A crane or centrifuge run by a variable-speed drive feeds its energy back into the drive when it slows. Machine builders need an enclosed braking resistor that turns this energy into heat beside the drive cabinet, in plant rooms where dust, dripping pipes and passing people are normal. Two fitters carry it in and bolt it down. Two power cables and a control cable arrive along the floor. An overload contact must let the drive's contactor cut the supply.

We expect to sell 1,000 a year. Our works makes electrical enclosures and power equipment. It has presses, lasers, punching machines, folding, welding, painting and a small machine shop, with regular suppliers of castings, mouldings, technical ceramics, insulation, springs and electrical fittings.

| Need | Target or limit |
|---|---|
| Cold resistance, set by the drive | 5 ohm ±10% |
| Average braking power | at least 6 kW |
| Bursts at full link voltage | up to 6 s in every 120 s |
| Link voltage | 750 V DC, 1,000 V peak; 3 kV test to housing |
| Surroundings | air at 0 to 50 °C; IP23 |
| Overall size | 680 x 550 mm on plan, 550 mm high |
| Mass | at most 40 kg |
| Floor fixing, existing | four M8 bolts on 510 x 380 mm |
| Power and earth connections | M10, for lugs with 10.5 mm holes; power lugs up to 36 mm long |
| Power cables | 9 mm across, bend radius 6 diameters |
| Air round the cables | at most 75 °C, in air of 50 °C |
| Overload contact | closed on full duty; opens before the average reaches 10 kW, in any air within range |
| Works cost | at most €450 |

**Design reasoning**

**What the drive sends**

At 750 V, 5 ohm draws 750/5 = 150 A, or 112 kW. Six seconds of that is 675 kJ, and over a 120 s cycle it averages 5.6 kW. I design for 6.9 kW, which leaves margin over the 6 kW asked. The heating current is then √(6,900/5) = 37 A rms. So the resistor needs enough metal to swallow a burst, and enough surface to lose the average.

**Flat strip or wire**

Round wire on ceramic formers is the obvious alternative. About 5 kg of resistance alloy would hold the burst within a 300 K rise. As one 5 ohm wire, that is some 50 m at 4.2 mm diameter, with only 0.66 m² of surface. Flat grids give far more surface for the metal, so I choose grids.

There are 20, each 380 x 180 mm, in 0.7 mm iron-chromium-aluminium strip. Sixteen slits, 2 mm wide, turn each into a meander with limbs 18 mm wide. The path is about 130 squares, so 130 x 1.35/0.7/1,000 = 0.25 ohm a grid and 5.0 ohm in series. Together they weigh about 6.3 kg and have 2.5 m² of surface, of which the edge liners cover about a fifth. A burst warms them by about 675/(6.3 x 0.46) = 230 K if no heat leaves meanwhile. Ten grids of 0.5 ohm would save joints, but would double the heat lost from each face.

The grids stand upright at a pitch of 19.5 mm, so that air rises between them. I expect them to reach 400 to 600 °C.

**Joining hot grids without welds**

Welding 19 joints would make the stack one piece, which can't be opened to change a grid. Instead, two M12 rods clamp it. At each gap a stainless spacer joins two grids on one rod, while a steatite spacer parts them on the other. The kinds swap at every gap, so the current zigzags through all 20.

The steel spacer is 24 mm outside and 18 mm inside, or 198 mm² of contact. Disc springs at both rod ends hold about 5.7 kN, which is 29 MPa on that contact. Each rod has four nested pairs, each pressed 0.7 mm, so 2.8 mm of spring travel follows the stack as it heats and beds in. I estimate 4.7 kN left after 0.6 mm of bedding.

The rods are earthed. A wound mica sleeve covers each, 410 mm long in a space of 415.2 mm, so the nuts squeeze the grids and never the sleeve. A hot grid outgrows the frame by an estimated 1.4 mm, which the play round rod and sleeve takes.

Long thin limbs would bow out of plane. Stainless channels therefore grip both long edges over folded mica liners, which keep the channels from shorting the slits. Each channel is locked only at its middle, so both ends can grow.

**A chimney that keeps spray out**

Air enters through a 45 mm gap under the two side panels, passes a slotted floor screen, rises through the grids and leaves through a slotted top screen. The two gaps total about 2 x 45 x 480 mm = 430 cm², the narrowest place. If air took all 6.9 kW at a 200 K rise, it would need 0.034 kg/s, or about 0.7 m/s there. A fan would shrink the housing, but would add a wearing part and a supply.

The slots are 8 mm wide, so the 12.5 mm ball of IP2X can't pass. Against spray at 60° from vertical, the inner roof lies 40 mm above the top screen. Water slanting under its ends travels 40 x tan 60° = 69 mm inward. The roof overhangs the end slots by 81 mm, so it misses them. A roof only as wide as the 530 mm body would let it in. Sloping eaves protect the long sides, and raised beads turn away water that lands on the margin. A second roof above the first shields people from its radiation.

**Sheet metal at 1,000 a year**

Stainless sheet would resist rust better, but the €450 aim decides for galvanised steel, cut and folded on general machines without dedicated dies. The end plates are 2 mm, because they carry everything; the roofs, gland plate and terminal rail are 1.5 mm, and the panels and screens 1 mm. Making it all in 2 mm would add about 8 kg and break the 40 kg limit.

One end plate serves both ends, as its holes are mirrored about the middle. Its flanges form the feet, panel seats and roof seats. Grids, at 20,000 a year, do earn a progressive die, with slits nearly three thicknesses wide. Ceramic pieces are dry-pressed, with fits that allow 2% scatter in firing.

**Keeping cables cool beside 500 °C**

The terminals sit low at the front, behind one side panel. The rail that carries them has its top folded forward 100 mm as a heat shield, and cool air enters between it and the gland plate. I estimate the cables' air at 15 K over the inlet.

A stainless link bar, 30 x 2 mm, joins each end grid to its terminal. Copper would waste less power but carry some 25 times the heat to the lug. The studs pass through the rail in steatite bushes and caps. The power glands sit straight under them, so that each cable rises unbent to a lug turned down; glands 80 mm to the side would leave it a radius of about 38 mm against 54. The studs stand 53 mm above the gland plate and 47.5 mm above the glands' threads, so a 36 mm lug stays 11 mm away. The gland mouths are 64 mm above the floor: a 9 mm cable bent at six diameters needs 54 + 9 = 63 mm.

**Sensing overload**

A bimetal switch that opens at 120 °C is cheap and needs no supply, but it follows the air as well as the load, so it can only back up a current relay. In the exhaust, at about 250 °C on rated load, it would open on normal duty. I put it on a thin aluminium vane, black toward the grids, which takes their radiation through a window in the rail. Slots let the vane slide, so a heat run can set its place.

**Bought parts and order of assembly**

Rods, sleeves, springs, fasteners, roof posts, glands, switch and terminal block are bought.

1. Fit liners and channels to each grid.
2. Stack grids and spacers on the sleeved rods in a jig; add link bars, insulators, springs and nuts; measure the resistance.
3. Fix the end plates to the rods, then the earth stud.
4. Add the equipped terminal rail, floor screen and gland plate.
5. Close with top screen, posts, roofs and side panels.

**Check against the brief**

Three changes called for below, the current relay, the guard and a new coating for the hottest sheets, are still missing from the model that follows, and all hold up its release.

| Target | Verdict |
|---|---|
| 5 ohm ±10% | 5.0 by calculation; to be tested on each stack |
| 6 kW average, 6 s bursts | designed for 6.9 kW; to be tested |
| 750/1,000 V, 3 kV test | to be tested; the link bars clear the shield by 12 mm, and the shortest surface path is about 14.8 mm at nominal lengths, at the sleeve ends, and shrinks if a stack comes out longer; the path that 1,000 V needs in dust, and the longest stack, have to be worked out before release |
| 0 to 50 °C, IP23 | ball: met, no opening into the live space is wider than 11 mm; heat to be tested, and spray too, also through the unused holes in the end plates |
| 680 x 550 x 550 mm | met before the guard is added: 608 x 490 x 491 mm over screw heads |
| 40 kg | met before the guard and relay are added: 33.3 kg, or about 17 kg for each of two fitters |
| Floor bolts | met: slots 9 x 12 mm on 510 x 380 mm |
| M10 connections | met: M10 studs, with 7.6 mm of length left for each power lug and 8.5 mm for the earth lug; earth is outside the right end |
| Cable bend | met: outside, 64 mm against 63; inside, the cable rises unbent from gland to lug. The control cable has its own gland, for 7 to 13 mm, below the terminal block and 32 mm in front of its poles |
| 75 °C round cables | about 65 °C estimated; to be tested |
| Contact closed on full duty | estimated peak 114 °C in 50 °C air, only 6 K below opening; to be tested. The switch's tolerance must be agreed with its supplier first, as sliding the vane down gains only about 4 K |
| Contact opens below 10 kW | about 8.6 kW in 40 °C air, but about 12.4 kW at 0 °C: missed in cold air. A relay that measures the resistor's current must work the contact: set at 40 A rms over 120 s, it opens in any air by 5.5 x 1.04 x 40² = 9.2 kW, for a stack 10% high and 4% higher when hot, while full duty at 4.5 ohm draws 750/4.5 x √(6/120) = 37 A. Its error must stay within 4%, and it needs a supply and adds cost. Which relay can do this, and where it sits and is fed, has still to be worked out |
| €450 | not costed, and the guard, relay and aluminised sheet come on top; served by galvanised sheet, common end plates and no housing dies |

The switch is a back-up. If the drive's transistor fails shorted, I estimate that it opens after 21 s from hot or 44 s from cold, with the hottest limbs at 1,100 to 1,300 °C. The stack must then be replaced, so the drive must watch its own transistor. The current relay must also open when a burst reaches 7 s: that leaves full duty a second to spare, and each further second adds about 112/(6.3 x 0.46) = 39 K. The housing may reach 200 to 250 °C, hence the warning sign. Zinc coating lasts only to about 200 °C, so the sheets that run hotter must change to aluminised steel; a heat run has to show which. A sign doesn't stop a passing hand, so the safety of passing people is missed until an outer mesh guard keeps them off the hot sheet, within the 30 mm a side and 6.7 kg that the limits leave. Air some 200 K over the inlet leaves under the roofs and would pass through the mesh. How to keep the guard cool there without choking the draught has still to be worked out, and its own heat has to be tested. Dust must be blown out and the nuts retightened at service.

design.py (build123d, millimetres) builds the pieces and their assembly, and ends with product, the parts list, where each made piece names the folder of its shop programs. Its other words: joins: how the copies of a body hold; after: joints that move first; flexible: thin and springy; order: each copy with the way it comes from, and how far; stands: false if it is held, hung or bolted down; mounted: what a wall, door or bench holds; set: formed after fitting; yearly: how many are made in a year; spec: the ratings, loads, sizes and flows of such a product; tools: tool points with their payload; harnesses: wires and cables with their ends, holds and runs, cut to length. Part 1 of 2:

FILE: design.py
"""Steel-grid braking resistor, 5 ohm, 6.9 kW, in an IP23 housing with a double roof.

 A place is given as x, h (height above the feet,
as installed) and d (depth from the middle; the terminals are on the negative side)."""
from itertools import accumulate
from math import radians, sqrt, tan

from build123d import *


# Standard fasteners, by thread
HEX_AF = {3: 5.5, 6: 10, 8: 13, 10: 16, 12: 18}
HEX_FACE, HEX_CHAMFER = 0.96, 30  # the face's share of the flats, and the angle round it
HEAD_H = {6: 4, 8: 5.3, 10: 6.4}
NUT_H = {3: 2.4, 8: 6.8, 10: 8.4, 12: 10.8}
THIN_NUT_H = 6
WASHER = {3: (7, 3.2), 6: (12, 6.4), 8: (16, 8.4), 10: (20, 10.5), 12: (24, 13)}
WASHER_T = {3: 0.5, 6: 1.6, 8: 1.6, 10: 2, 12: 2.5}
LARGE_WASHER, LARGE_WASHER_T = (30, 10.5), 2.5
LOCK = {3: (6.2, 3.6), 8: (14.8, 8.8)}
LOCK_T = {3: 0.8, 8: 2}
TOOTHED_T = 0.9
CLEAR = {3: 3.4, 6: 6.6, 8: 9, 10: 11, 12: 13}
CLINCH, CLINCH_HOLE = {3: (6.3, 1.5), 6: (11, 4)}, {3: 4.25, 6: 8.75}
SWITCH_SCREW_L, BLOCK_SCREW_L, SCREW_L, BOLT_L, TERMINAL_BOLT_L, EARTH_BOLT_L = 6, 12, 12, 16, 80, 35

# Housing sheet; each bend's inside radius is its thickness
THICK, MEDIUM, THIN = 2, 1.5, 1
CLIP = 5

# End plates
BODY_W, BODY_D, BODY_H = 530, 480, 400
FLANGE = 25
INSIDE_X = BODY_W / 2 - FLANGE
OUTSIDE_X = INSIDE_X + THICK
FIX_X = 255  # line of the foot slots, panel screws and roof posts
FOOT_SLOT, FOOT_D = (12, 9), 190  # for M8 floor bolts
PANEL_SCREW_H = (55, 220, 385)
COLLAR_DIA, COLLAR_H = 8, 2  # pulled from the flange, which alone takes only two turns of M6
FLANGE_HOLE, FLANGE_HOLE_H = 3.3, (14, 28, 34)
FLOOR_SCREW_H = 50
FLOOR_HOLE_D = (105, 161, 191, 215)
RAIL_SLOT, RAIL_SLOT_D, RAIL_SCREW_H = 13, 123, (80, 110)
EARTH_H, EARTH_D = 139, 201
SPARE_HOLES = [(8, 19, FOOT_D), (6, 86, 192), (8, EARTH_H, 221), (6, 164, 221)]  # screw, h, d

# Side panels and outlet screen
PANEL_FROM, PANEL_TO = 45, BODY_H - 0.5  # air enters below the panels
PANEL_MID, PANEL_FLAT = (PANEL_FROM + PANEL_TO) / 2, PANEL_TO - PANEL_FROM - 4 * THIN
PANEL_FOLD, PANEL_FOLD_L = 12, 470  # stiffens and blunts both long edges
PANEL_SLOT = 8  # takes up the scatter of the frame's bends
OUTLET_D, OUTLET_LIP = 485, 8  # the lip clears a socket on the top panel screws
VENT, VENT_PITCH = (40, 8), (45, 11)  # stops a 12 mm finger
OUTLET_VENTS = (10, 32)  # the roof shelters them from spray at 60 degrees
KERB_X, KERB_D, KERB_W, KERB_H = 230, 182, 9, 3  # four beads turn water on the margin away from the vents
KERB_SIDE, KERB_END = 2 * KERB_X + KERB_W, 2 * (KERB_D - 2 * THIN) - KERB_W  # their corners lie beyond the stack
INLET_VENTS = (10, 28)

# Roofs, posts and sign
ROOF_W, ROOF_FLAT, EAVE, EAVE_ANGLE, EAVE_CLIP = 608, 445, 20, 30, 10
POST_D, POST_L = 180, 40
POST_STUD, POST_RUNOUT, POST_TAP = 14, 1.5, 16  # M8
POST_H = [BODY_H + THIN + level * (POST_L + MEDIUM) for level in (0, 1)]
TOP_H = POST_H[1] + POST_L + MEDIUM
SIGN_SIDE, SIGN_R, SIGN_T = 50, 2, 1
RIVET_D, RIVET_RISE = -182, 2  # the rivet stands a little above the triangle's centre
RIVET_HOLE = 3.1
BLIND_RIVET_D = 3  # body diameter
BLIND_RIVET_GRIP = SIGN_T + MEDIUM
BLIND_RIVET_HEAD = 6.3  # head diameter
BLIND_RIVET_RIM = 0.45  # thickness of the head's rim, over the sheet
BLIND_RIVET_CROWN = 1.3  # height of the head over the sheet
BLIND_RIVET_SINK = 0  # dome head
BLIND_RIVET_BULB = 4.3  # diameter of the set blind end
BLIND_RIVET_MANDREL = 2  # mandrel diameter

# Grids: 130 squares of 1.35 ohm mm2/m strip give 0.25 ohm each, 5 ohm in series
GRIDS, GRID_PITCH = 20, 19.5
GRID_L, GRID_W, GRID_T, GRID_R = 380, 180, 0.7, 2
SLITS, SLIT_PITCH, SLIT_W, BRIDGE = 16, 20, 2, 24
GRID_HOLE = 18
LINER_T, LINER_LEG = 0.3, 16  # three plies of glass-backed mica tape, which slip in the fold; drawn as one
STIFFENER_L, STIFFENER_T, STIFFENER_LEG, STIFFENER_GAP = 370, 0.4, 12, GRID_T + 2 * LINER_T
TONGUE_W, TONGUE_NOTCH, TONGUE_ROOT = 3, 6, 7
TONGUE_HOLE, TONGUE_HOLE_AT = 6, 10  # root and hole count from the grid's edge
GRID_X = [(i - (GRIDS - 1) / 2) * GRID_PITCH for i in range(GRIDS)]

# Tie rods and what they clamp
ROD, ROD_L, ROD_H, ROD_D = 12, 520, 290, 170
SLEEVE = (17, 13)  # stock tube, wound from many plies of mica paper, with no seam through its wall
SPACER_BORE, SPACER_L = GRID_HOLE, GRID_PITCH - GRID_T
CONTACT_DIA = 24
CERAMIC_DIA, CERAMIC_CHAMFER = 28, 1
INSULATOR_DIA, INSULATOR_L = 36, 20  # 14 of creepage or more, wherever the sleeve lies
MICA, MICA_T = (28, 12.5), 1
DISC, DISC_T, DISC_H = (34, 12.3), 1.5, 2  # 2.7 free; four nested pairs a rod give 5.7 kN, and 4.7 after 0.6 of bedding
DISC_PAIR = DISC_H + DISC_T
LINK_W, LINK_T, LINK_REACH = 30, 2, 38
LINK_X, INSULATOR_X, MICA_X, SEAT_X, DISC_X, CLAMP_X, LOCKNUT_X = accumulate(
    [GRID_X[-1] + GRID_T / 2, LINK_T, INSULATOR_L, MICA_T, WASHER_T[12], 2 * DISC_PAIR, THIN_NUT_H])
SLEEVE_PLAY = 5  # column and sleeve stray by 4.3, and the nuts must clamp the grids, never the sleeve
SLEEVE_L = round(2 * MICA_X - SLEEVE_PLAY)

# Floor: inlet screen and gland plate
FLOOR_H, FLOOR_TAB, LIP = 64, 25, 12
PLATE_H, PLATE_TAB = 90, 50  # 64 under the glands: a 9 mm cable bends at 6 diameters, a 13 mm one at 4
FLOOR_EDGE, FLOOR_JOINT = BODY_D / 2 - 1, -143  # cool air enters the terminal space between gland plate and rail
INLET_SPAN, INLET_SCREW_D = (FLOOR_JOINT + 1, FLOOR_EDGE), (-FLOOR_HOLE_D[0], FLOOR_HOLE_D[0], FLOOR_HOLE_D[3])
PLATE_SPAN, PLATE_SCREW_D = (-FLOOR_EDGE, FLOOR_JOINT), (-FLOOR_HOLE_D[2], -FLOOR_HOLE_D[1])
INLET_W, INLET_MID = INLET_SPAN[1] - INLET_SPAN[0], sum(INLET_SPAN) / 2
PLATE_W, PLATE_MID = PLATE_SPAN[1] - PLATE_SPAN[0], sum(PLATE_SPAN) / 2
GLAND_X, GLAND_D = (-120, -60, 120), -174  # power, switch, power; straight under the terminals, in the plane of the cable lugs
GLAND, GLAND_HOLE, GLAND_AF, GLAND_THREAD, GLAND_H, GLAND_HEX, GLAND_NUT = 20, 20.3, 24, 7, 24, 5.8, 3  # M20 x 1.5
GLAND_BORE = 9  # as closed on a 16 mm2 cable

# Terminal rail, with M10 studs for cable lugs with a 10.5 hole
RAIL_FROM, RAIL_TO, RAIL_TAB, RAIL_D, RAIL_SCREW_D = 66, 185, 26, -136, -120
RAIL_W, RAIL_MID = RAIL_TO - RAIL_FROM, (RAIL_FROM + RAIL_TO) / 2
SHIELD, SHIELD_GAP = 100, 12  # heat shield: the cables stay about 15 K over the inlet air, which leaves round the link bars
SHIELD_NOTCH = ROD_D + LINK_REACH - LINK_T - SHIELD_GAP + RAIL_D
TERMINAL_X, TERMINAL_H = 120, 143  # a lug 36 long, turned down, stays 11 from the gland's thread
BUSH_DIA, BUSH_L, BUSH_BORE = 32, 18, 11
SPIGOT_DIA, SPIGOT_L, SPIGOT_HOLE = 18, 14, 18.6  # it ends inside the cap: 15 of creepage
CAP_RECESS = 19.5  # takes the spigot with both 2 % off, as fired
FRONT_MICA, FRONT_WASHER, FIXED_NUT, LINK_WASHER, LINK_SEAT = accumulate(
    [BUSH_L, MICA_T, WASHER_T[10], NUT_H[10], WASHER_T[10]])
CONE, CONE_T, CONE_H = (23, 10.5), 2.5, 2.8  # 3.2 free, 15 kN; one keeps the stud from turning, one presses the cable lug
CAP, BACK_MICA, BACK_WASHER, BACK_CONE, BOLT_HEAD = accumulate([MEDIUM, BUSH_L, MICA_T, LARGE_WASHER_T, CONE_H])
LINK_KNEE, LINK_SLOT = 24, 14  # the knee passes 15 under the heat shield; the slot takes up the scatter of the stack's length
LINK_L, LINK_ARM = ROD_H - TERMINAL_H, INSULATOR_X - TERMINAL_X
LINK_STEP = ROD_D + LINK_REACH - LINK_T + RAIL_D - LINK_SEAT
EARTH_NUT, EARTH_WASHER, EARTH_SEAT = accumulate([TOOTHED_T, NUT_H[10], WASHER_T[10]])

# Thermal switch: the exhaust is far over its 120 C, so it takes the grids' radiation, on a light black vane
# At rated load the vane runs 58 K over the inlet air; in air of 40 C the switch opens at 1.25 times that load.
VANE_W, VANE_FLAT, VANE_T, VANE_LIP = 110, 48, 0.5, 5
VANE_SCREW_X, VANE_SLOT = 50, 20  # sliding it 8 down or up sets the rise from 54 to 63 K
VANE_SPACER, VANE_GAP = (7, 3.4), 5  # steatite, so that the rail hardly warms it
WINDOW, WINDOW_H = (40, 50), 150  # its width keeps the switch shut at rated duty in air of 50 C
SWITCH_X, SWITCH_H, SWITCH_PITCH, SWITCH_LONG, SWITCH_EAR = 20, 133, 24, 32, 0.6
SWITCH_CAP, SWITCH_CAP_H, SWITCH_BODY, SWITCH_BODY_H = 17, 4.5, 15, 11
TAB, TAB_X, TAB_TOP = (0.8, 6.3), 6, 20  # for 6.3 push-on receptacles
BLOCK_X, BLOCK_H = GLAND_X[1], 135
BLOCK, BLOCK_FOOT, BLOCK_PITCH = (22, 20, 16), (40, 12, 4), 32
POLE_PITCH, POLE_Z, POLE_W, POLE_L, POLE_BORE, POLE_SCREW, POLE_SCREW_H = 10, 6, 5, 16, 3, 4, 8

MID = BODY_D / 2 + THIN + HEAD_H[6]
X, UP, DEEP = Vector(1, 0, 0), Vector(0, -1, 0), Vector(0, 0, 1)
BOTH = (-1, 1)
ON_BASE = (Align.CENTER, Align.CENTER, Align.MIN)
HANGING = (Align.CENTER, Align.CENTER, Align.MAX)


def point(x, h, d):
    return Vector(x, -h, MID + d)


def place(x, h, d, way, top=None):
    """A piece's z along way, and its y toward top."""
    top = top or (DEEP if way.Y else UP)
    return Location(Plane(point(x, h, d), top.cross(way), way))


def flange(length, leg, t, clip=0, angle=90):
    """A bend and its straight leg, rising from a sheet's edge on the x axis."""
    with BuildPart() as bent:
        with BuildSketch(Plane.XZ):
            Rectangle(length, t, align=(Align.CENTER, Align.MIN))
        revolve(axis=Axis((0, 0, 2 * t), X), revolution_arc=angle)
        with BuildSketch(Pos(Z=2 * t) * Rot(X=angle) * Pos(Z=-2 * t)) as outline:
            Rectangle(length, leg, align=(Align.CENTER, Align.MIN))
            if clip:
                chamfer(outline.vertices().group_by(Axis.Y)[-1], clip)
        extrude(amount=t)
    return bent.part


def tray(length, width, t, ends, sides, away=0):
    """A sheet with four flanges and open corners, by its outside sizes; away is one at +y that turns the other way."""
    flat_l, flat_w = length - 4 * t, width - 4 * t
    with BuildPart() as folded:
        Box(flat_l, flat_w, t, align=ON_BASE)
        with Locations(*[Rot(Z=a) * Pos(Y=flat_l / 2) for a in (90, 270)]):
            add(flange(flat_w, ends - 2 * t, t, CLIP))
        with Locations(Rot(Z=180) * Pos(Y=flat_w / 2)):
            add(flange(flat_l, sides - 2 * t, t, CLIP))
        with Locations(Pos(0, flat_w / 2, t) * Rot(Y=180) if away else Pos(Y=flat_w / 2)):
            add(flange(flat_l, (away or sides) - 2 * t, t, CLIP))
    return folded.part


def channel(length, leg, gap, t, radius, splay=0):
    """A strip folded round the x axis, open toward -y; each leg leans out by the splay angle."""
    with BuildPart() as folded:
        with BuildSketch(Plane.YZ):
            with BuildLine():
                corner = CenterArc((gap / 2 - radius, gap / 2 - radius), radius + t / 2, 0, 90 - splay)
                PolarLine(corner @ 1, leg, 180 - splay)
                if radius < gap / 2:
                    Line(((gap + t) / 2, 0), corner @ 0)
                mirror(about=Plane.XZ)
            trace(line_width=t)
        extrude(amount=length / 2, both=True)
    return folded.part


def ring(outside, bore, length, edge=0):
    with BuildPart() as part:
        Cylinder(outside / 2, length, align=ON_BASE)
        if edge:
            chamfer(part.edges().filter_by(GeomType.CIRCLE), edge)
        Hole(bore / 2)
    return part.part


def hexagon(flats, height):
    """A hexagon with its corners turned off."""
    with BuildPart() as part:
        with BuildSketch():
            RegularPolygon(flats / 2, 6, major_radius=False)
        extrude(amount=height)
        face, rim = HEX_FACE * flats / 2, 0.58 * flats
        drop = (rim - face) * tan(radians(HEX_CHAMFER))
        with BuildSketch(Plane.XZ):
            Polygon((0, 0), (face, 0), (rim, drop), (rim, height - drop), (face, height), (0, height), align=None)
        revolve(axis=Axis.Z, mode=Mode.INTERSECT)
    return part.part


def end_plate_holes():
    """Screw size, h and d of each round hole in the web; both halves are alike."""
    half = [(12, ROD_H, ROD_D), (10, EARTH_H, EARTH_D), *SPARE_HOLES, *[(6, FLOOR_SCREW_H, d) for d in FLOOR_HOLE_D]]
    return [(size, h, s * d) for size, h, d in half for s in BOTH]


def make_end_plate():
    fix = FIX_X - INSIDE_X
    with BuildPart() as plate:
        with Locations((0, BODY_H / 2)):
            add(tray(BODY_D, BODY_H, THICK, FLANGE, FLANGE))
        with BuildSketch():
            for size, h, d in end_plate_holes():
                with Locations((d, h)):
                    Circle(CLEAR[size] / 2)
            with Locations(*[(s * RAIL_SLOT_D, h) for s in BOTH for h in RAIL_SCREW_H]):
                SlotOverall(RAIL_SLOT, CLEAR[6])
        extrude(amount=THICK, mode=Mode.SUBTRACT)
        with Locations(*[(s * (BODY_D / 2 - THICK - COLLAR_H / 2), h, fix) for s in BOTH for h in PANEL_SCREW_H]):
            Cylinder(COLLAR_DIA / 2, COLLAR_H, rotation=(0, 90, 0))
        with BuildSketch(Plane.YZ):  # side flanges, tapped M6 through the collars
            with Locations(*[(h, fix) for h in PANEL_SCREW_H]):
                Circle(6 / 2)
            with Locations(*[(h, fix) for h in FLANGE_HOLE_H]):
                Circle(FLANGE_HOLE / 2)
        extrude(amount=BODY_D / 2, both=True, mode=Mode.SUBTRACT)
        with BuildSketch(Plane.XZ):  # foot
            with Locations((-FOOT_D, fix), (FOOT_D, fix)):
                SlotOverall(*FOOT_SLOT, rotation=90)
        with BuildSketch(Plane.XZ.offset(THICK - BODY_H)):  # top flange, for the posts
            with Locations((-POST_D, fix), (POST_D, fix)):
                Circle(CLEAR[8] / 2)
        extrude(amount=-THICK, mode=Mode.SUBTRACT)
    return plate.part


def make_side_panel():
    with BuildPart() as panel:
        with BuildSketch():
            Rectangle(BODY_W, PANEL_FLAT)
            with Locations(*[(s * FIX_X, h - PANEL_MID) for s in BOTH for h in PANEL_SCREW_H]):
                SlotOverall(PANEL_SLOT, CLEAR[6], mode=Mode.SUBTRACT)
        extrude(amount=THIN)
        with Locations(*[Rot(Z=a) * Pos(Y=PANEL_FLAT / 2) for a in (0, 180)]):
            add(flange(PANEL_FOLD_L, PANEL_FOLD - 2 * THIN, THIN))
    return panel.part


def make_outlet_screen():
    flat = OUTLET_D - 4 * THIN
    with BuildPart() as screen:
        Box(BODY_W, flat, THIN, align=ON_BASE)
        with Locations(*[Rot(Z=a) * Pos(Y=flat / 2) for a in (0, 180)]):
            add(flange(BODY_W, OUTLET_LIP - 2 * THIN, THIN))
        for z, mode in (0, Mode.ADD), (THIN, Mode.SUBTRACT):  # kerb
            with BuildSketch(Pos(Z=z)):
                with GridLocations(0, 2 * KERB_D, 1, 2):
                    SlotOverall(KERB_SIDE, KERB_W)
                with GridLocations(2 * KERB_X, 0, 2, 1):
                    SlotOverall(KERB_END, KERB_W, rotation=90)
            extrude(amount=KERB_H, dir=(0, 0, -1), taper=45, mode=mode)
        with BuildSketch():
            with GridLocations(*VENT_PITCH, *OUTLET_VENTS):
                SlotOverall(*VENT)
            with GridLocations(2 * FIX_X, 2 * POST_D, 2, 2):
                Circle(CLEAR[8] / 2)
        extrude(amount=THIN, mode=Mode.SUBTRACT)
    return screen.part


def make_inlet_screen():
    with BuildPart() as screen:
        add(tray(2 * INSIDE_X, INLET_W, THIN, FLOOR_TAB, LIP))
        with BuildSketch(Plane.YZ):
            with Locations(*[(d - INLET_MID, FLOOR_H - FLOOR_SCREW_H) for d in INLET_SCREW_D]):
                Circle(CLINCH_HOLE[6] / 2)
        extrude(amount=INSIDE_X, both=True, mode=Mode.SUBTRACT)
        with BuildSketch():
            with GridLocations(*VENT_PITCH, *INLET_VENTS):
                SlotOverall(*VENT)
        extrude(amount=THIN, mode=Mode.SUBTRACT)
    return screen.part


def make_gland_plate():
    """Its outer lip turns up, so that a spanner reaches the glands."""
    with BuildPart() as plate:
        add(tray(2 * INSIDE_X, PLATE_W, MEDIUM, PLATE_TAB, LIP, away=LIP))
        with BuildSketch(Plane.YZ):
            with Locations(*[(PLATE_MID - d, PLATE_H - FLOOR_SCREW_H) for d in PLATE_SCREW_D]):
                Circle(CLINCH_HOLE[6] / 2)
        extrude(amount=INSIDE_X, both=True, mode=Mode.SUBTRACT)
        with Locations(*[(x, PLATE_MID - GLAND_D) for x in GLAND_X]):
            Hole(GLAND_HOLE / 2)
    return plate.part


def rail_openings():
    """The holes in the rail's face and the vane's window, seen from the grids."""
    with BuildSketch() as openings:
        for dia, x, h, pitch in [(SPIGOT_HOLE, 0, TERMINAL_H, 2 * TERMINAL_X), (CLEAR[3], BLOCK_X, BLOCK_H, BLOCK_PITCH),
                                 (CLINCH_HOLE[3], SWITCH_X, SWITCH_H, 2 * VANE_SCREW_X)]:
            with Locations((-x, h - RAIL_MID)), GridLocations(pitch, 0, 2, 1):
                Circle(dia / 2)
        with Locations((-SWITCH_X, WINDOW_H - RAIL_MID)):
            RectangleRounded(*WINDOW, MEDIUM)
    return openings.sketch


def make_terminal_rail():
    """The back wall of the terminal space; its top flange is the heat shield between the grids and the cables."""
    with BuildPart() as rail:
        add(tray(2 * INSIDE_X, RAIL_W, MEDIUM, RAIL_TAB, LIP, away=SHIELD))
        with BuildSketch(Plane.YZ):
            with Locations(*[(h - RAIL_MID, RAIL_SCREW_D - RAIL_D) for h in RAIL_SCREW_H]):
                Circle(CLINCH_HOLE[6] / 2)
        extrude(amount=INSIDE_X, both=True, mode=Mode.SUBTRACT)
        extrude(rail_openings(), MEDIUM, mode=Mode.SUBTRACT)
        with Locations(*[(s * TERMINAL_X, RAIL_W / 2, -SHIELD_NOTCH) for s in BOTH]):
            Box(LINK_W + 2 * SHIELD_GAP, 2 * MEDIUM, SHIELD, align=HANGING, mode=Mode.SUBTRACT)
    return rail.part


def make_switch_vane():
    with BuildPart() as vane:
        with BuildSketch():
            Rectangle(VANE_W, VANE_FLAT)
            with GridLocations(2 * VANE_SCREW_X, 0, 2, 1):
                SlotOverall(VANE_SLOT, CLEAR[3], rotation=90, mode=Mode.SUBTRACT)
            with GridLocations(SWITCH_PITCH, 0, 2, 1):
                Circle(CLEAR[3] / 2, mode=Mode.SUBTRACT)
        extrude(amount=VANE_T)
        with Locations(*[Rot(Z=a) * Pos(Y=VANE_FLAT / 2) for a in (0, 180)]):
            add(flange(VANE_W, VANE_LIP - 2 * VANE_T, VANE_T))
    return vane.part


def make_vane_spacer():
    return ring(*VANE_SPACER, VANE_GAP, CERAMIC_CHAMFER / 4)


def make_roof():
    with BuildPart() as roof:
        Box(ROOF_W, ROOF_FLAT, MEDIUM, align=ON_BASE)
        with Locations(*[Rot(Z=a) * Pos(Y=ROOF_FLAT / 2) for a in (0, 180)]):
            add(flange(ROOF_W, EAVE, MEDIUM, EAVE_CLIP, EAVE_ANGLE))
        with GridLocations(2 * FIX_X, 2 * POST_D, 2, 2):
            Hole(CLEAR[8] / 2)
        with Locations((0, RIVET_D)):
            Hole(RIVET_HOLE / 2)
    return roof.part


def make_sign():
    with BuildPart() as sign:
        with BuildSketch() as outline:
            with Locations((0, -RIVET_RISE)):
                RegularPolygon(SIGN_SIDE / sqrt(3), 3, rotation=90)
            fillet(outline.vertices(), SIGN_R)
        extrude(amount=SIGN_T)
        Hole(RIVET_HOLE / 2)
    return sign.part


def slits():
    """Each slit's place along the grid, and the edge that it opens to."""
    return [((i - (SLITS - 1) / 2) * SLIT_PITCH, BOTH[i % 2]) for i in range(SLITS)]


def make_grid():
    """A meander from rod to rod; hot, it outgrows the frame by 1.4, within the play round the sleeves."""
    with BuildPart() as grid:
        with BuildSketch():
            RectangleRounded(GRID_L, GRID_W, GRID_R)
            with Locations(*[(d, edge * BRIDGE) for d, edge in slits()]):
                SlotOverall(GRID_W, SLIT_W, rotation=90, mode=Mode.SUBTRACT)
            with Locations((-ROD_D, 0), (ROD_D, 0)):
                Circle(GRID_HOLE / 2, mode=Mode.SUBTRACT)
            with GridLocations(0, GRID_W - 2 * TONGUE_HOLE_AT, 1, 2):
                Circle(TONGUE_HOLE / 2, mode=Mode.SUBTRACT)
        extrude(amount=GRID_T / 2, both=True)
    return grid.part


def make_liner():
    """Keeps the stiffener from bridging the slits."""
    with BuildPart() as liner:
        add(channel(GRID_L, LINER_LEG, GRID_T, LINER_T, GRID_T / 2))
        with Locations((0, -TONGUE_HOLE_AT)):
            Hole(TONGUE_HOLE / 2)
    return liner.part


def make_stiffener():
    """Laid on open and crimped shut; a tongue of one jaw is clinched through the grid and over the other.

    A single lock in the middle lets both ends grow, and can't short any limb.
    """
    tongue = STIFFENER_LEG + STIFFENER_T - STIFFENER_GAP / 2 - TONGUE_ROOT
    with BuildPart() as stiffener:
        add(channel(STIFFENER_L, STIFFENER_LEG, STIFFENER_GAP, STIFFENER_T, STIFFENER_T))
        with Locations((0, -TONGUE_ROOT - tongue)):
            Box(TONGUE_NOTCH, 2 * tongue, STIFFENER_LEG, mode=Mode.SUBTRACT)
        with BuildSketch(Plane.YZ):
            with BuildLine():
                hook = CenterArc((-TONGUE_ROOT, -STIFFENER_T / 2), STIFFENER_GAP / 2 + STIFFENER_T, 90, 180)
                PolarLine(hook @ 1, tongue - hook.length, 0)
            trace(line_width=STIFFENER_T)
        extrude(amount=TONGUE_W / 2, both=True)
    return stiffener.part


def make_contact_spacer():
    return ring(CONTACT_DIA, SPACER_BORE, SPACER_L)


def make_ceramic_spacer():
    return ring(CERAMIC_DIA, SPACER_BORE, SPACER_L, CERAMIC_CHAMFER)


def make_end_insulator():
    return ring(INSULATOR_DIA, SPACER_BORE, INSULATOR_L, CERAMIC_CHAMFER)


def make_mica_washer():
    return ring(*MICA, MICA_T)


def make_packing_ring():
    """Stands in for the link bar on the far rod, so that both columns are equally long."""
    return ring(LINK_W, GRID_HOLE, LINK_T)


def elbow(start, rise, reach):
    """A link bar's outline: up the y axis from start, then along x at the height rise."""
    half = LINK_W / 2
    with BuildSketch() as strip:
        Polygon((-half, start), (half, start), (half, rise - half), (reach, rise - half), (reach, rise + half),
                (-half, rise + half), align=None)
        fillet([v for v in strip.vertices() if v.X < LINK_W and v.Y > rise - LINK_W], CLIP)
    return strip.sketch


def make_right_link_bar():
    """One strip from end grid to terminal, with no bolted joint in the heat; stainless, so little heat reaches the cable."""
    low, high, neck, fold = LINK_T / 2, LINK_STEP + LINK_T / 2, 2 * LINK_KNEE, LINK_ARM - 2 * LINK_T
    with BuildPart() as link:
        with BuildSketch(Plane.YZ):
            with BuildLine():
                FilletPolyline((-LINK_W / 2, low), (LINK_KNEE, low), (LINK_KNEE, high), (neck, high), radius=1.5 * LINK_T)
            trace(line_width=LINK_T)
        extrude(amount=LINK_W / 2, both=True)
        chamfer(link.edges().filter_by(Axis.Z).group_by(Axis.Y)[0], CLIP)
        with BuildSketch():
            SlotOverall(LINK_SLOT, CLEAR[10])
        extrude(amount=LINK_T, mode=Mode.SUBTRACT)
        with BuildSketch(Pos(Z=LINK_STEP)):
            add(elbow(neck, LINK_L, fold))
        extrude(amount=LINK_T)
        with Locations(Pos(fold, LINK_L, LINK_STEP + LINK_T) * Rot(0, 180, 90)):
            add(flange(LINK_W, LINK_REACH - 2 * LINK_T, LINK_T))
        with Locations(Location((LINK_ARM - LINK_T / 2, LINK_L, LINK_STEP + LINK_T - LINK_REACH), (0, 90, 0))):  # eye
            Cylinder(LINK_W / 2, LINK_T)
            Hole(GRID_HOLE / 2)
    return link.part


def make_left_link_bar():
    return mirror(make_right_link_bar(), Plane.YZ)


def make_terminal_bush():
    with BuildPart() as bush:
        add(ring(BUSH_DIA, BUSH_BORE, BUSH_L, CERAMIC_CHAMFER))
        Cylinder(SPIGOT_DIA / 2, SPIGOT_L, align=HANGING)
        chamfer(bush.edges().sort_by(Axis.Z)[0], CERAMIC_CHAMFER / 2)
        Hole(BUSH_BORE / 2)
    return bush.part


def make_terminal_cap():
    with BuildPart() as cap:
        add(ring(BUSH_DIA, BUSH_BORE, BUSH_L, CERAMIC_CHAMFER))
        Cylinder(CAP_RECESS / 2, SPIGOT_L - MEDIUM + 1, align=ON_BASE, mode=Mode.SUBTRACT)
    return cap.part


# Bought parts
def make_bolt(size, length):
    with BuildPart() as bolt:
        Cylinder(size / 2, length, align=HANGING)
        chamfer(bolt.edges().sort_by(Axis.Z)[0], 0.6)
        add(hexagon(HEX_AF[size], HEAD_H[size]))
    return bolt.part


def make_nut(size, flats, height):
    with BuildPart() as nut:
        add(hexagon(flats, height))
        Hole(size / 2)
    return nut.part


def make_lock_washer(size):
    with BuildPart() as washer:
        add(ring(*LOCK[size], LOCK_T[size]))
        with Locations(Location((size, 0, LOCK_T[size] / 2), (30, 0, 0))):
            Box(size, 0.5, size, mode=Mode.SUBTRACT)
    return washer.part


def make_toothed_washer():
    with BuildPart() as washer:
        add(ring(18, 10.5, TOOTHED_T))
        with PolarLocations(9, 9):
            Box(4, 2, 2 * TOOTHED_T, mode=Mode.SUBTRACT)
    return washer.part


def make_clinch_nut(size):
    across, height = CLINCH[size]
    with BuildPart() as nut:
        Cylinder(across / 2, height, align=ON_BASE)
        Cylinder(CLINCH_HOLE[size] / 2, 0.9, align=HANGING)
        Hole(size / 2)
    return nut.part


def make_roof_post():
    with BuildPart() as post:
        Cylinder(8 / 2, POST_STUD, align=HANGING)
        chamfer(post.edges().sort_by(Axis.Z)[0], 0.6)
        add(hexagon(HEX_AF[8], POST_L))
        with Locations((0, 0, POST_L)):
            Hole(8 / 2, POST_TAP)
    return post.part


def make_pan_screw(length):
    with BuildPart() as screw:
        Cylinder(5.6 / 2, 2.4, align=ON_BASE)
        fillet(screw.edges().sort_by(Axis.Z)[-1], 1.2)
        with Locations(Pos(Z=2.4), Pos(Z=2.4) * Rot(Z=90)):
            Box(3, 0.7, 3, mode=Mode.SUBTRACT)
        Cylinder(3 / 2, length, align=HANGING)
    return screw.part


def make_tie_rod():
    with BuildPart() as rod:
        Cylinder(ROD / 2, ROD_L, align=HANGING)
        chamfer(rod.edges().filter_by(GeomType.CIRCLE), 0.6)
    return rod.part


def make_sleeve():
    return ring(*SLEEVE, SLEEVE_L)


def make_disc_spring(outside, bore, t, height):
    outer, inner = outside / 2, bore / 2
    with BuildPart() as disc:
        with BuildSketch(Plane.XZ):
            Polygon((outer, 0), (outer, t), (inner, height), (inner, height - t), align=None)
        revolve(axis=Axis.Z)
    return disc.part


def make_blind_rivet_body():
    bore, back = BLIND_RIVET_MANDREL / 2, -BLIND_RIVET_GRIP
    with BuildPart() as body:
        with BuildSketch(Plane.XZ):
            with BuildLine():
                Polyline((BLIND_RIVET_HEAD / 2, BLIND_RIVET_RIM), (BLIND_RIVET_HEAD / 2, 0), (BLIND_RIVET_D / 2, -BLIND_RIVET_SINK), (BLIND_RIVET_D / 2, back))
                Spline((BLIND_RIVET_D / 2, back), (BLIND_RIVET_BULB / 2, back - 0.4 * BLIND_RIVET_D), (0.54 * BLIND_RIVET_D, back - BLIND_RIVET_D), tangents=((1, 0), (-0.2, -1)))  # swollen by the mandrel
                Polyline((0.54 * BLIND_RIVET_D, back - BLIND_RIVET_D), (bore, back - BLIND_RIVET_D), (bore, BLIND_RIVET_CROWN))
                ThreePointArc((bore, BLIND_RIVET_CROWN), (0.32 * BLIND_RIVET_HEAD, BLIND_RIVET_RIM + 0.72 * (BLIND_RIVET_CROWN - BLIND_RIVET_RIM)), (BLIND_RIVET_HEAD / 2, BLIND_RIVET_RIM))
            make_face()
        revolve(axis=Axis.Z)
    return body.part


def make_blind_rivet_mandrel():
    top, tail = 0.3 * BLIND_RIVET_CROWN, -BLIND_RIVET_GRIP - BLIND_RIVET_D
    with BuildPart() as mandrel:
        with Locations((0, 0, (top + tail) / 2)):
            Cylinder(BLIND_RIVET_MANDREL / 2, top - tail)  # broken off inside the head
        with Locations((0, 0, tail - 0.2 * BLIND_RIVET_D)):
            Cylinder(0.46 * BLIND_RIVET_D, 0.4 * BLIND_RIVET_D)
        fillet(mandrel.edges().group_by(Axis.Z)[0], 0.25 * BLIND_RIVET_D)
    return mandrel.part


def make_gland():
    with BuildPart() as gland:
        with Locations((0, 0, GLAND_HEX + 1)):  # dome nut
            Cylinder(GLAND_AF / 2 - 1, GLAND_H - GLAND_HEX - 1, align=ON_BASE)
            fillet(gland.edges().sort_by(Axis.Z)[-1], 3.5)
            add(hexagon(GLAND_AF, GLAND_H / 3))
        add(hexagon(GLAND_AF, GLAND_HEX))
        Cylinder(GLAND / 2, 2 * GLAND_THREAD)
        Hole(GLAND_BORE / 2)
    return gland.part


def make_switch_cap():
    with BuildPart() as cap:
        with BuildSketch():
            SlotOverall(SWITCH_LONG, SWITCH_LONG - SWITCH_PITCH)
        extrude(amount=SWITCH_EAR)
        Cylinder(SWITCH_CAP / 2, SWITCH_CAP_H, align=ON_BASE)
        with GridLocations(SWITCH_PITCH, 0, 2, 1):
            Hole(CLEAR[3] / 2)
    return cap.part


def make_switch_body():
    with BuildPart() as body:
        with Locations((0, 0, SWITCH_CAP_H)):
            Cylinder(SWITCH_BODY / 2, SWITCH_BODY_H - SWITCH_CAP_H, align=ON_BASE)
        with Locations(*[(s * TAB_X, 0, SWITCH_BODY_H) for s in BOTH]):
            Box(*TAB, TAB_TOP - SWITCH_BODY_H, align=ON_BASE)
    return body.part


def make_terminal_block():
    with BuildPart() as block:
        Box(*BLOCK, align=ON_BASE)
        Box(*BLOCK_FOOT, align=ON_BASE)
        with GridLocations(BLOCK_PITCH, 0, 2, 1):
            Hole(CLEAR[3] / 2)
        with Locations((0, 0, POLE_Z)):
            with GridLocations(POLE_PITCH, 0, 2, 1):
                Box(POLE_W, BLOCK[1], POLE_W, mode=Mode.SUBTRACT)
            with GridLocations(POLE_PITCH, POLE_PITCH, 2, 2):
                Cylinder(POLE_SCREW / 2, BLOCK[2], align=ON_BASE, mode=Mode.SUBTRACT)
    return block.part


def make_block_pole():
    with BuildPart() as pole:
        Box(POLE_W, POLE_L, POLE_W)
        with GridLocations(0, POLE_PITCH, 1, 2):  # clamp screws
            Cylinder(POLE_SCREW / 2, POLE_SCREW_H, align=ON_BASE)
            with Locations((0, 0, POLE_SCREW_H)):
                Box(POLE_W, 0.8, 2, mode=Mode.SUBTRACT)
        Cylinder(POLE_BORE / 2, POLE_L, rotation=(90, 0, 0), mode=Mode.SUBTRACT)
    return pole.part

# Places that several pieces share
ROD_ENDS = [place(0, ROD_H, side * ROD_D, end * X) for end in BOTH for side in BOTH]
DISCS = [Pos(Z=DISC_X + DISC_PAIR) * Rot(X=a) * Pos(Z=z) for a, z in [(180, DISC_T), (180, 0), (0, 0), (0, DISC_T)]]
GRID_EDGES = [place(x, ROD_H + s * GRID_W / 2, 0, X, s * UP) for x in GRID_X for s in BOTH]
GAPS = [(x + GRID_T / 2, BOTH[i % 2] * ROD_D) for i, x in enumerate(GRID_X[:-1])]  # start, and the insulated rod
TERMINALS = [place(s * TERMINAL_X, TERMINAL_H, RAIL_D, -DEEP) for s in BOTH]
TERMINAL_BACKS = [at * Rot(X=180) for at in TERMINALS]
EARTH = place(OUTSIDE_X, EARTH_H, -EARTH_D, X)  # outside the right end plate
CABLE_SEATS = [*[at * Pos(Z=LINK_SEAT + LINK_T) for at in TERMINALS], EARTH * Pos(Z=EARTH_SEAT)]  # for M10 lugs
POSTS = [place(end * FIX_X, 0, side * POST_D, UP) for end in BOTH for side in BOTH]
POST_FEET = [at * Pos(Z=BODY_H - THICK) * Rot(X=180) for at in POSTS]
PANEL_SCREWS = [place(end * FIX_X, h, side * (BODY_D / 2 + THIN), side * DEEP)
                for side in BOTH for end in BOTH for h in PANEL_SCREW_H]
INLET_SCREWS = [place(end * OUTSIDE_X, FLOOR_SCREW_H, d, end * X) for end in BOTH for d in INLET_SCREW_D]
PLATE_SCREWS = [place(end * OUTSIDE_X, FLOOR_SCREW_H, d, end * X) for end in BOTH for d in PLATE_SCREW_D]
RAIL_SCREWS = [place(end * OUTSIDE_X, h, RAIL_SCREW_D, end * X) for end in BOTH for h in RAIL_SCREW_H]
GLANDS = [place(x, PLATE_H - MEDIUM, GLAND_D, -UP) for x in GLAND_X]
SWITCH = place(SWITCH_X, SWITCH_H, RAIL_D - VANE_GAP - VANE_T, -DEEP)
VANE_SCREWS = [SWITCH * Pos(X=s * VANE_SCREW_X) for s in BOTH]
SWITCH_BLOCK = place(BLOCK_X, BLOCK_H, RAIL_D, -DEEP)
SWITCH_HOLES = [SWITCH * Pos(X=s * SWITCH_PITCH / 2) for s in BOTH]
BLOCK_HOLES = [SWITCH_BLOCK * Pos(X=s * BLOCK_PITCH / 2) for s in BOTH]
SMALL_NUTS = [at * Rot(X=180) * Pos(Z=t) for t, holes in [(VANE_T, SWITCH_HOLES), (MEDIUM, BLOCK_HOLES)] for at in holes]

if __name__ == "__main__":
    end_plate, side_panel, roof, post = make_end_plate(), make_side_panel(), make_roof(), make_roof_post()
    grid, liner, stiffener, sleeve, rod = make_grid(), make_liner(), make_stiffener(), make_sleeve(), make_tie_rod()
    contact, ceramic, insulator, mica = make_contact_spacer(), make_ceramic_spacer(), make_end_insulator(), make_mica_washer()
    spacer, packing, large_washer = make_vane_spacer(), make_packing_ring(), ring(*LARGE_WASHER, LARGE_WASHER_T)
    disc, cone = make_disc_spring(*DISC, DISC_T, DISC_H), make_disc_spring(*CONE, CONE_T, CONE_H)
    bush, cap = make_terminal_bush(), make_terminal_cap()
    screw, bolt, stud = make_bolt(6, SCREW_L), make_bolt(8, BOLT_L), make_bolt(10, TERMINAL_BOLT_L)
    nut = {size: make_nut(size, HEX_AF[size], NUT_H[size]) for size in NUT_H}
    washer = {size: ring(*WASHER[size], WASHER_T[size]) for size in WASHER}
    lock = {size: make_lock_washer(size) for size in LOCK}
    thin_nut, clinch = make_nut(ROD, HEX_AF[ROD], THIN_NUT_H), {size: make_clinch_nut(size) for size in CLINCH}
    switch_screw, block_screw = make_pan_screw(SWITCH_SCREW_L), make_pan_screw(BLOCK_SCREW_L)
    pole, gland, locknut = make_block_pole(), make_gland(), make_nut(GLAND, GLAND_AF, GLAND_NUT)

    assembly = Compound(children=[
        *[place(end * INSIDE_X, 0, 0, end * X) * end_plate for end in BOTH],  # End plate
        *[place(0, PANEL_MID, side * (BODY_D / 2 + THIN), -side * DEEP) * side_panel for side in BOTH],  # Side panel
        place(0, BODY_H + THIN, 0, -UP) * make_outlet_screen(),  # Outlet screen-1
        place(0, FLOOR_H, INLET_MID, -UP) * make_inlet_screen(),  # Inlet screen-1
        place(0, PLATE_H, PLATE_MID, -UP, -DEEP) * make_gland_plate(),  # Gland plate-1
        place(0, RAIL_MID, RAIL_D, DEEP) * make_terminal_rail(),  # Terminal rail-1
        *[at * screw for at in PANEL_SCREWS],  # Panel screw
        *[at * screw for at in INLET_SCREWS + PLATE_SCREWS],  # Frame screw
        *[at * Pos(Z=WASHER_T[6]) * screw for at in RAIL_SCREWS],  # Frame screw
        *[at * washer[6] for at in RAIL_SCREWS],  # Washer M6
        *[at * Rot(X=180) * Pos(Z=THICK + THIN) * clinch[6] for at in INLET_SCREWS],  # Clinch nut
        *[at * Rot(X=180) * Pos(Z=THICK + MEDIUM) * clinch[6] for at in PLATE_SCREWS + RAIL_SCREWS],  # Clinch nut

        *[place(0, h + POST_L + MEDIUM, 0, -UP) * roof for h in POST_H],  # Roof
        *[at * Pos(Z=h) * post for h in POST_H for at in POSTS],  # Roof post
        *[at * Pos(Z=TOP_H) * washer[8] for at in POSTS],  # Washer M8
        *[at * Pos(Z=TOP_H + WASHER_T[8]) * bolt for at in POSTS],  # Bolt M8
        *[at * lock[8] for at in POST_FEET],  # Lock washer M8
        *[at * Pos(Z=LOCK_T[8]) * nut[8] for at in POST_FEET],  # Nut M8
        place(0, TOP_H, RIVET_D, UP) * make_sign(),  # Sign-1
        place(0, TOP_H + SIGN_T, RIVET_D, UP) * make_blind_rivet_body(),  # Rivet-1
        place(0, TOP_H + SIGN_T, RIVET_D, UP) * make_blind_rivet_mandrel(),  # Rivet mandrel-1

        *[place(x, ROD_H, 0, X) * grid for x in GRID_X],  # Grid
        *[at * liner for at in GRID_EDGES],  # Liner
        *[at * stiffener for at in GRID_EDGES],  # Stiffener
        *[place(x, ROD_H, d, X) * ceramic for x, d in GAPS],  # Ceramic spacer
        *[place(x, ROD_H, -d, X) * contact for x, d in GAPS],  # Contact spacer
        *[place(ROD_L / 2, ROD_H, side * ROD_D, X) * rod for side in BOTH],  # Tie rod
        *[place(-SLEEVE_L / 2, ROD_H, side * ROD_D, X) * sleeve for side in BOTH],  # Sleeve
        *[at * Pos(Z=INSULATOR_X) * insulator for at in ROD_ENDS],  # End insulator
        *[at * Pos(Z=MICA_X) * mica for at in ROD_ENDS],  # Mica washer
        *[at * Pos(Z=x) * washer[12] for x in (SEAT_X, OUTSIDE_X) for at in ROD_ENDS],  # Washer M12
        *[at * layer * disc for layer in DISCS for at in ROD_ENDS],  # Disc spring
        *[at * Pos(Z=x) * thin_nut for x in (CLAMP_X, LOCKNUT_X, INSIDE_X - THIN_NUT_H) for at in ROD_ENDS],  # Thin nut M12
        *[at * Pos(Z=OUTSIDE_X + WASHER_T[12]) * nut[12] for at in ROD_ENDS],  # Nut M12

        *[place(end * LINK_X, ROD_H, ROD_D, end * X) * packing for end in BOTH],  # Packing ring
        TERMINALS[0] * Pos(Z=LINK_SEAT) * make_left_link_bar(),  # Left link bar-1
        TERMINALS[1] * Pos(Z=LINK_SEAT) * make_right_link_bar(),  # Right link bar-1
        *[at * bush for at in TERMINALS],  # Terminal bush
        *[at * Pos(Z=CAP) * cap for at in TERMINAL_BACKS],  # Terminal cap
        *[at * Pos(Z=BACK_MICA) * mica for at in TERMINAL_BACKS],  # Mica washer
        *[at * Pos(Z=FRONT_MICA) * mica for at in TERMINALS],  # Mica washer
        *[at * Pos(Z=BOLT_HEAD) * stud for at in TERMINAL_BACKS],  # Terminal stud
        *[at * Pos(Z=BACK_WASHER) * large_washer for at in TERMINAL_BACKS],  # Large washer
        *[at * Pos(Z=BACK_CONE) * cone for at in TERMINAL_BACKS],  # Conical washer
        *[at * Pos(Z=z) * washer[10] for z in (FRONT_WASHER, LINK_WASHER) for at in TERMINALS],  # Washer M10
        *[at * Pos(Z=FIXED_NUT) * nut[10] for at in TERMINALS],  # Nut M10
        EARTH * Rot(X=180) * Pos(Z=THICK) * make_bolt(10, EARTH_BOLT_L),  # Earth stud-1
        EARTH * make_toothed_washer(),  # Toothed washer-1
        EARTH * Pos(Z=EARTH_NUT) * nut[10],  # Nut M10-3
        EARTH * Pos(Z=EARTH_WASHER) * washer[10],  # Washer M10-5
        *[at * washer[10] for at in CABLE_SEATS],  # Washer M10
        *[at * Pos(Z=WASHER_T[10]) * cone for at in CABLE_SEATS],  # Conical washer
        *[at * Pos(Z=WASHER_T[10] + CONE_H) * nut[10] for at in CABLE_SEATS],  # Nut M10

        *[at * gland for at in GLANDS],  # Gland
        *[at * Pos(Z=-MEDIUM - GLAND_NUT) * locknut for at in GLANDS],  # Gland locknut
        SWITCH * Pos(Z=-VANE_T) * make_switch_vane(),  # Switch vane-1
        *[at * Pos(Z=-VANE_T - VANE_GAP) * spacer for at in VANE_SCREWS],  # Vane spacer
        *[at * Rot(X=180) * Pos(Z=VANE_T + VANE_GAP + MEDIUM) * clinch[3] for at in VANE_SCREWS],  # Clinch nut M3
        *[at * washer[3] for at in VANE_SCREWS],  # Washer M3
        *[at * Pos(Z=WASHER_T[3]) * lock[3] for at in VANE_SCREWS],  # Lock washer M3
        *[at * Pos(Z=WASHER_T[3] + LOCK_T[3]) * block_screw for at in VANE_SCREWS],  # Vane screw
        SWITCH * make_switch_body(),  # Thermal switch-1
        SWITCH * make_switch_cap(),  # Thermal switch cap-1
        SWITCH_BLOCK * make_terminal_block(),  # Terminal block-1
        *[SWITCH_BLOCK * Pos(s * POLE_PITCH / 2, 0, POLE_Z) * pole for s in BOTH],  # Terminal block pole
        *[at * Pos(Z=SWITCH_EAR) * switch_screw for at in SWITCH_HOLES],  # Screw M3
        *[at * Pos(Z=BLOCK_FOOT[2]) * block_screw for at in BLOCK_HOLES],  # Block screw
        *[at * lock[3] for at in SMALL_NUTS],  # Lock washer M3
        *[at * Pos(Z=LOCK_T[3]) * nut[3] for at in SMALL_NUTS],  # Nut M3
    ])


def copies(name, first, last=None):
    return [f"{name}-{n}" for n in range(first, (last or first) + 1)]


def put(way, travel, *batches):
    """One step for each batch, all from the same side."""
    return [{"put": [batch] if isinstance(batch, str) else batch, "from": way, "travel": travel} for batch in batches]


def group(name, first, *steps):
    return {"group": name, "steps": [{"put": [first]}, *steps]}


def element(n):
    """A grid with its liners laid on and its stiffeners crimped over them."""
    return group(f"element {n}", f"Grid-{n}",
                 *put(-UP, 20, f"Liner-{2 * n - 1}", f"Stiffener-{2 * n - 1}"),
                 *put(UP, 20, f"Liner-{2 * n}", f"Stiffener-{2 * n}"))


def clamp_set(n):
    """What goes on a pair of rod ends, from the stack outward."""
    layers = [("End insulator", 0), ("Mica washer", 0), ("Washer M12", 0),
              *[("Disc spring", skip) for skip in (0, 4, 8, 12)], *[("Thin nut M12", skip) for skip in (0, 4, 8)]]
    return [copies(name, n + skip, n + skip + 1) for name, skip in layers]


def made(folder, material, finish):
    return {"folder": folder, "material": material, "finish": finish}


def thread(male, d, pitch, start, end):
    return {"male": male, "d": d, "pitch": pitch, "from": [0, 0, start], "to": [0, 0, end]}


GALVANISED = ("galvanised steel DX51D", "zinc steel")
STAINLESS = ("stainless steel 304", "stainless steel")
STEATITE = ("ceramic steatite", "white ceramic")
MICA_SHEET = ("mica sheet", "#b9a888")
GLAND_UNIT = "brass cable gland M20 x 1.5, cable 7 to 13 mm, silicone seal"
SWITCH_UNIT = "flanged bimetal thermal cut-out, 120 C, normally closed, 250 V 10 A"
BLOCK_UNIT = "porcelain terminal block, 2 poles, 2.5 mm2, 450 V, 24 A"
RIVET_UNIT = "blind rivet 3 x 6, dome, aluminium, grip 1.5 to 3.5"

product = {
    "name": "Enclosed drive braking resistor",
    "yearly": 1000,
    "pieces": {
        "End plate": made("end_plate", *GALVANISED) | {"threads": [
            {"male": False, "d": 6, "pitch": 1, "from": [s * BODY_D / 2, h, FIX_X - INSIDE_X],
             "to": [s * (BODY_D / 2 - THICK - COLLAR_H), h, FIX_X - INSIDE_X]} for s in BOTH for h in PANEL_SCREW_H]},
        "Side panel": made("side_panel", *GALVANISED),
        "Outlet screen": made("outlet_screen", *GALVANISED),
        "Inlet screen": made("inlet_screen", *GALVANISED),
        "Gland plate": made("gland_plate", *GALVANISED),
        "Terminal rail": made("terminal_rail", *GALVANISED),
        "Switch vane": made("switch_vane", "aluminium 5052-H32", "black paint"),
        "Vane spacer": made("vane_spacer", *STEATITE),
        "Roof": made("roof", *GALVANISED),
        "Sign": made("sign", "aluminium 5052-H32", "#ddd200 paint"),
        "Grid": made("grid", "kanthal FeCrAl", "stainless steel"),
        "Liner": made("liner", *MICA_SHEET) | {"flexible": True},
        "Stiffener": made("stiffener", *STAINLESS) | {"set": True},
        "Contact spacer": made("contact_spacer", *STAINLESS),
        "Ceramic spacer": made("ceramic_spacer", *STEATITE),
        "End insulator": made("end_insulator", *STEATITE),
        "Mica washer": made("mica_washer", *MICA_SHEET),
        "Packing ring": made("packing_ring", *STAINLESS),
        "Left link bar": made("left_link_bar", "stainless steel 304", "nickel"),
        "Right link bar": made("right_link_bar", "stainless steel 304", "nickel"),
        "Terminal bush": made("terminal_bush", *STEATITE),
        "Terminal cap": made("terminal_cap", *STEATITE),
        "Tie rod": {"bought": f"ROD M{ROD}x{ROD_L}"},
        "Sleeve": {"bought": f"wound phlogopite mica tube {SLEEVE[0]} x {SLEEVE[1]}, silicone-bonded, 700 C, cut to {SLEEVE_L}",
                   "material": "mica", "finish": MICA_SHEET[1], "grams": 70},
        "Roof post": {"bought": f"male-female hexagon standoff M8 x {POST_L} + {POST_STUD}, 13 across flats, zinc steel",
                      "material": "zinc steel", "finish": "zinc steel", "grams": 45,
                      "threads": [thread(True, 8, 1.25, -POST_RUNOUT, -POST_STUD), thread(False, 8, 1.25, POST_L, POST_L - POST_TAP)]},
        "Panel screw": {"bought": f"ISO4017 M6x{SCREW_L}"},
        "Frame screw": {"bought": f"ISO4017 M6x{SCREW_L}"},
        "Bolt M8": {"bought": f"ISO4017 M8x{BOLT_L}"},
        "Terminal stud": {"bought": f"ISO4017 M10x{TERMINAL_BOLT_L}"},  # class 8.8
        "Earth stud": {"bought": f"ISO4017 M10x{EARTH_BOLT_L}"},
        "Screw M3": {"bought": f"ISO7045 M3x{SWITCH_SCREW_L}"},
        "Block screw": {"bought": f"ISO7045 M3x{BLOCK_SCREW_L}"},
        "Vane screw": {"bought": f"ISO7045 M3x{BLOCK_SCREW_L}"},
        **{f"Nut M{size}": {"bought": f"ISO4032 M{size}"} for size in NUT_H},
        **{f"Washer M{size}": {"bought": f"ISO7089 M{size}"} for size in WASHER},
        **{f"Lock washer M{size}": {"bought": f"spring lock washer M{size}, DIN 127 B", "material": "zinc steel",
                                    "finish": "zinc steel"} for size in LOCK},
        "Thin nut M12": {"bought": "ISO4035 M12"},
        "Clinch nut": {"bought": "CLINCH M6"},
        "Clinch nut M3": {"bought": "CLINCH M3"},
        "Toothed washer": {"bought": "toothed lock washer M10, DIN 6797 A", "material": "zinc steel", "finish": "zinc steel"},
        "Disc spring": {"bought": "disc spring DIN 2093, 34 x 12.3 x 1.5, 3360 N, heat-resistant",
                        "material": "spring steel", "finish": "blackened steel", "grams": 9.3},
        "Conical washer": {"bought": "conical spring washer M10, DIN 6796, 23 x 10.5 x 2.5", "material": "spring steel",
                           "finish": "zinc steel", "grams": 6.5},
        "Large washer": {"bought": "large or penny washer ISO7093 M10, 30 x 2.5, zinc steel", "material": "zinc steel",
                         "finish": "zinc steel"},
        "Rivet": {"bought": RIVET_UNIT, "material": "aluminium AlMg3.5", "finish": "aluminium", "grams": 0.13, "set": True},
        "Rivet mandrel": {"bought": RIVET_UNIT, "material": "mild steel", "finish": "zinc steel", "grams": 0.17},
        "Gland": {"bought": GLAND_UNIT, "material": "brass", "finish": "nickel", "grams": 46,
                  "threads": [thread(True, GLAND, 1.5, 0, -GLAND_THREAD)]},
        "Gland locknut": {"bought": "thin panel nut M20x1.5, hexagon 24, 3 thick, brass", "material": "brass",
                          "finish": "nickel", "grams": 4, "threads": [thread(False, GLAND, 1.5, 0, GLAND_NUT)]},
        "Thermal switch": {"bought": SWITCH_UNIT, "material": "phenolic", "finish": "black plastic", "grams": 3.8},
        "Thermal switch cap": {"bought": SWITCH_UNIT, "material": "aluminium", "finish": "aluminium", "grams": 2.3},
        "Terminal block": {"bought": BLOCK_UNIT, "material": "porcelain", "finish": "white ceramic", "grams": 16},
        "Terminal block pole": {"bought": BLOCK_UNIT, "material": "brass", "finish": "nickel", "grams": 3.5},
    },
    "joins": [
        *[[f"Stiffener-{n}", f"Liner-{n}", "crimp"] for n in range(1, 2 * GRIDS + 1)],
        *[[name, "Inlet screen-1", "press"] for name in copies("Clinch nut", 1, 6)],
        *[[name, "Gland plate-1", "press"] for name in copies("Clinch nut", 7, 10)],
        *[[name, "Terminal rail-1", "press"] for name in copies("Clinch nut", 11, 14) + copies("Clinch nut M3", 1, 2)],
        ["Rivet-1", "Roof-2", "stake"], ["Rivet-1", "Sign-1", "stake"], ["Rivet mandrel-1", "Rivet-1", "crimp"],
    ],
    "order": [
        # The stack, built in a jig
        {"put": copies("Tie rod", 1, 2)},
        *put(X, ROD_L, copies("Sleeve", 1, 2)),
        *[element(n) for n in range(1, GRIDS + 1)],
        *[step for n in range(1, GRIDS) for step in put(X, ROD_L, f"@element {n}", [f"Ceramic spacer-{n}", f"Contact spacer-{n}"])],
        *put(X, 110, f"@element {GRIDS}", "Right link bar-1", "Packing ring-2", *clamp_set(3)),
        *put(-X, 110, "Left link bar-1", "Packing ring-1", *clamp_set(1)),
        # The frame
        *put(-X, 40, "End plate-1", copies("Washer M12", 5, 6), copies("Nut M12", 1, 2)),
        *put(X, 40, "End plate-2", copies("Washer M12", 7, 8), copies("Nut M12", 3, 4)),
        *put(-X, 40, "Earth stud-1"),
        *put(X, 40, "Toothed washer-1", "Nut M10-3", "Washer M10-5", "Washer M10-8", "Conical washer-5", "Nut M10-6"),
        group("switch", "Switch vane-1", *put(-DEEP, 20, ["Thermal switch-1", "Thermal switch cap-1"], copies("Screw M3", 1, 2)),
              *put(DEEP, 20, copies("Lock washer M3", 3, 4), copies("Nut M3", 1, 2))),
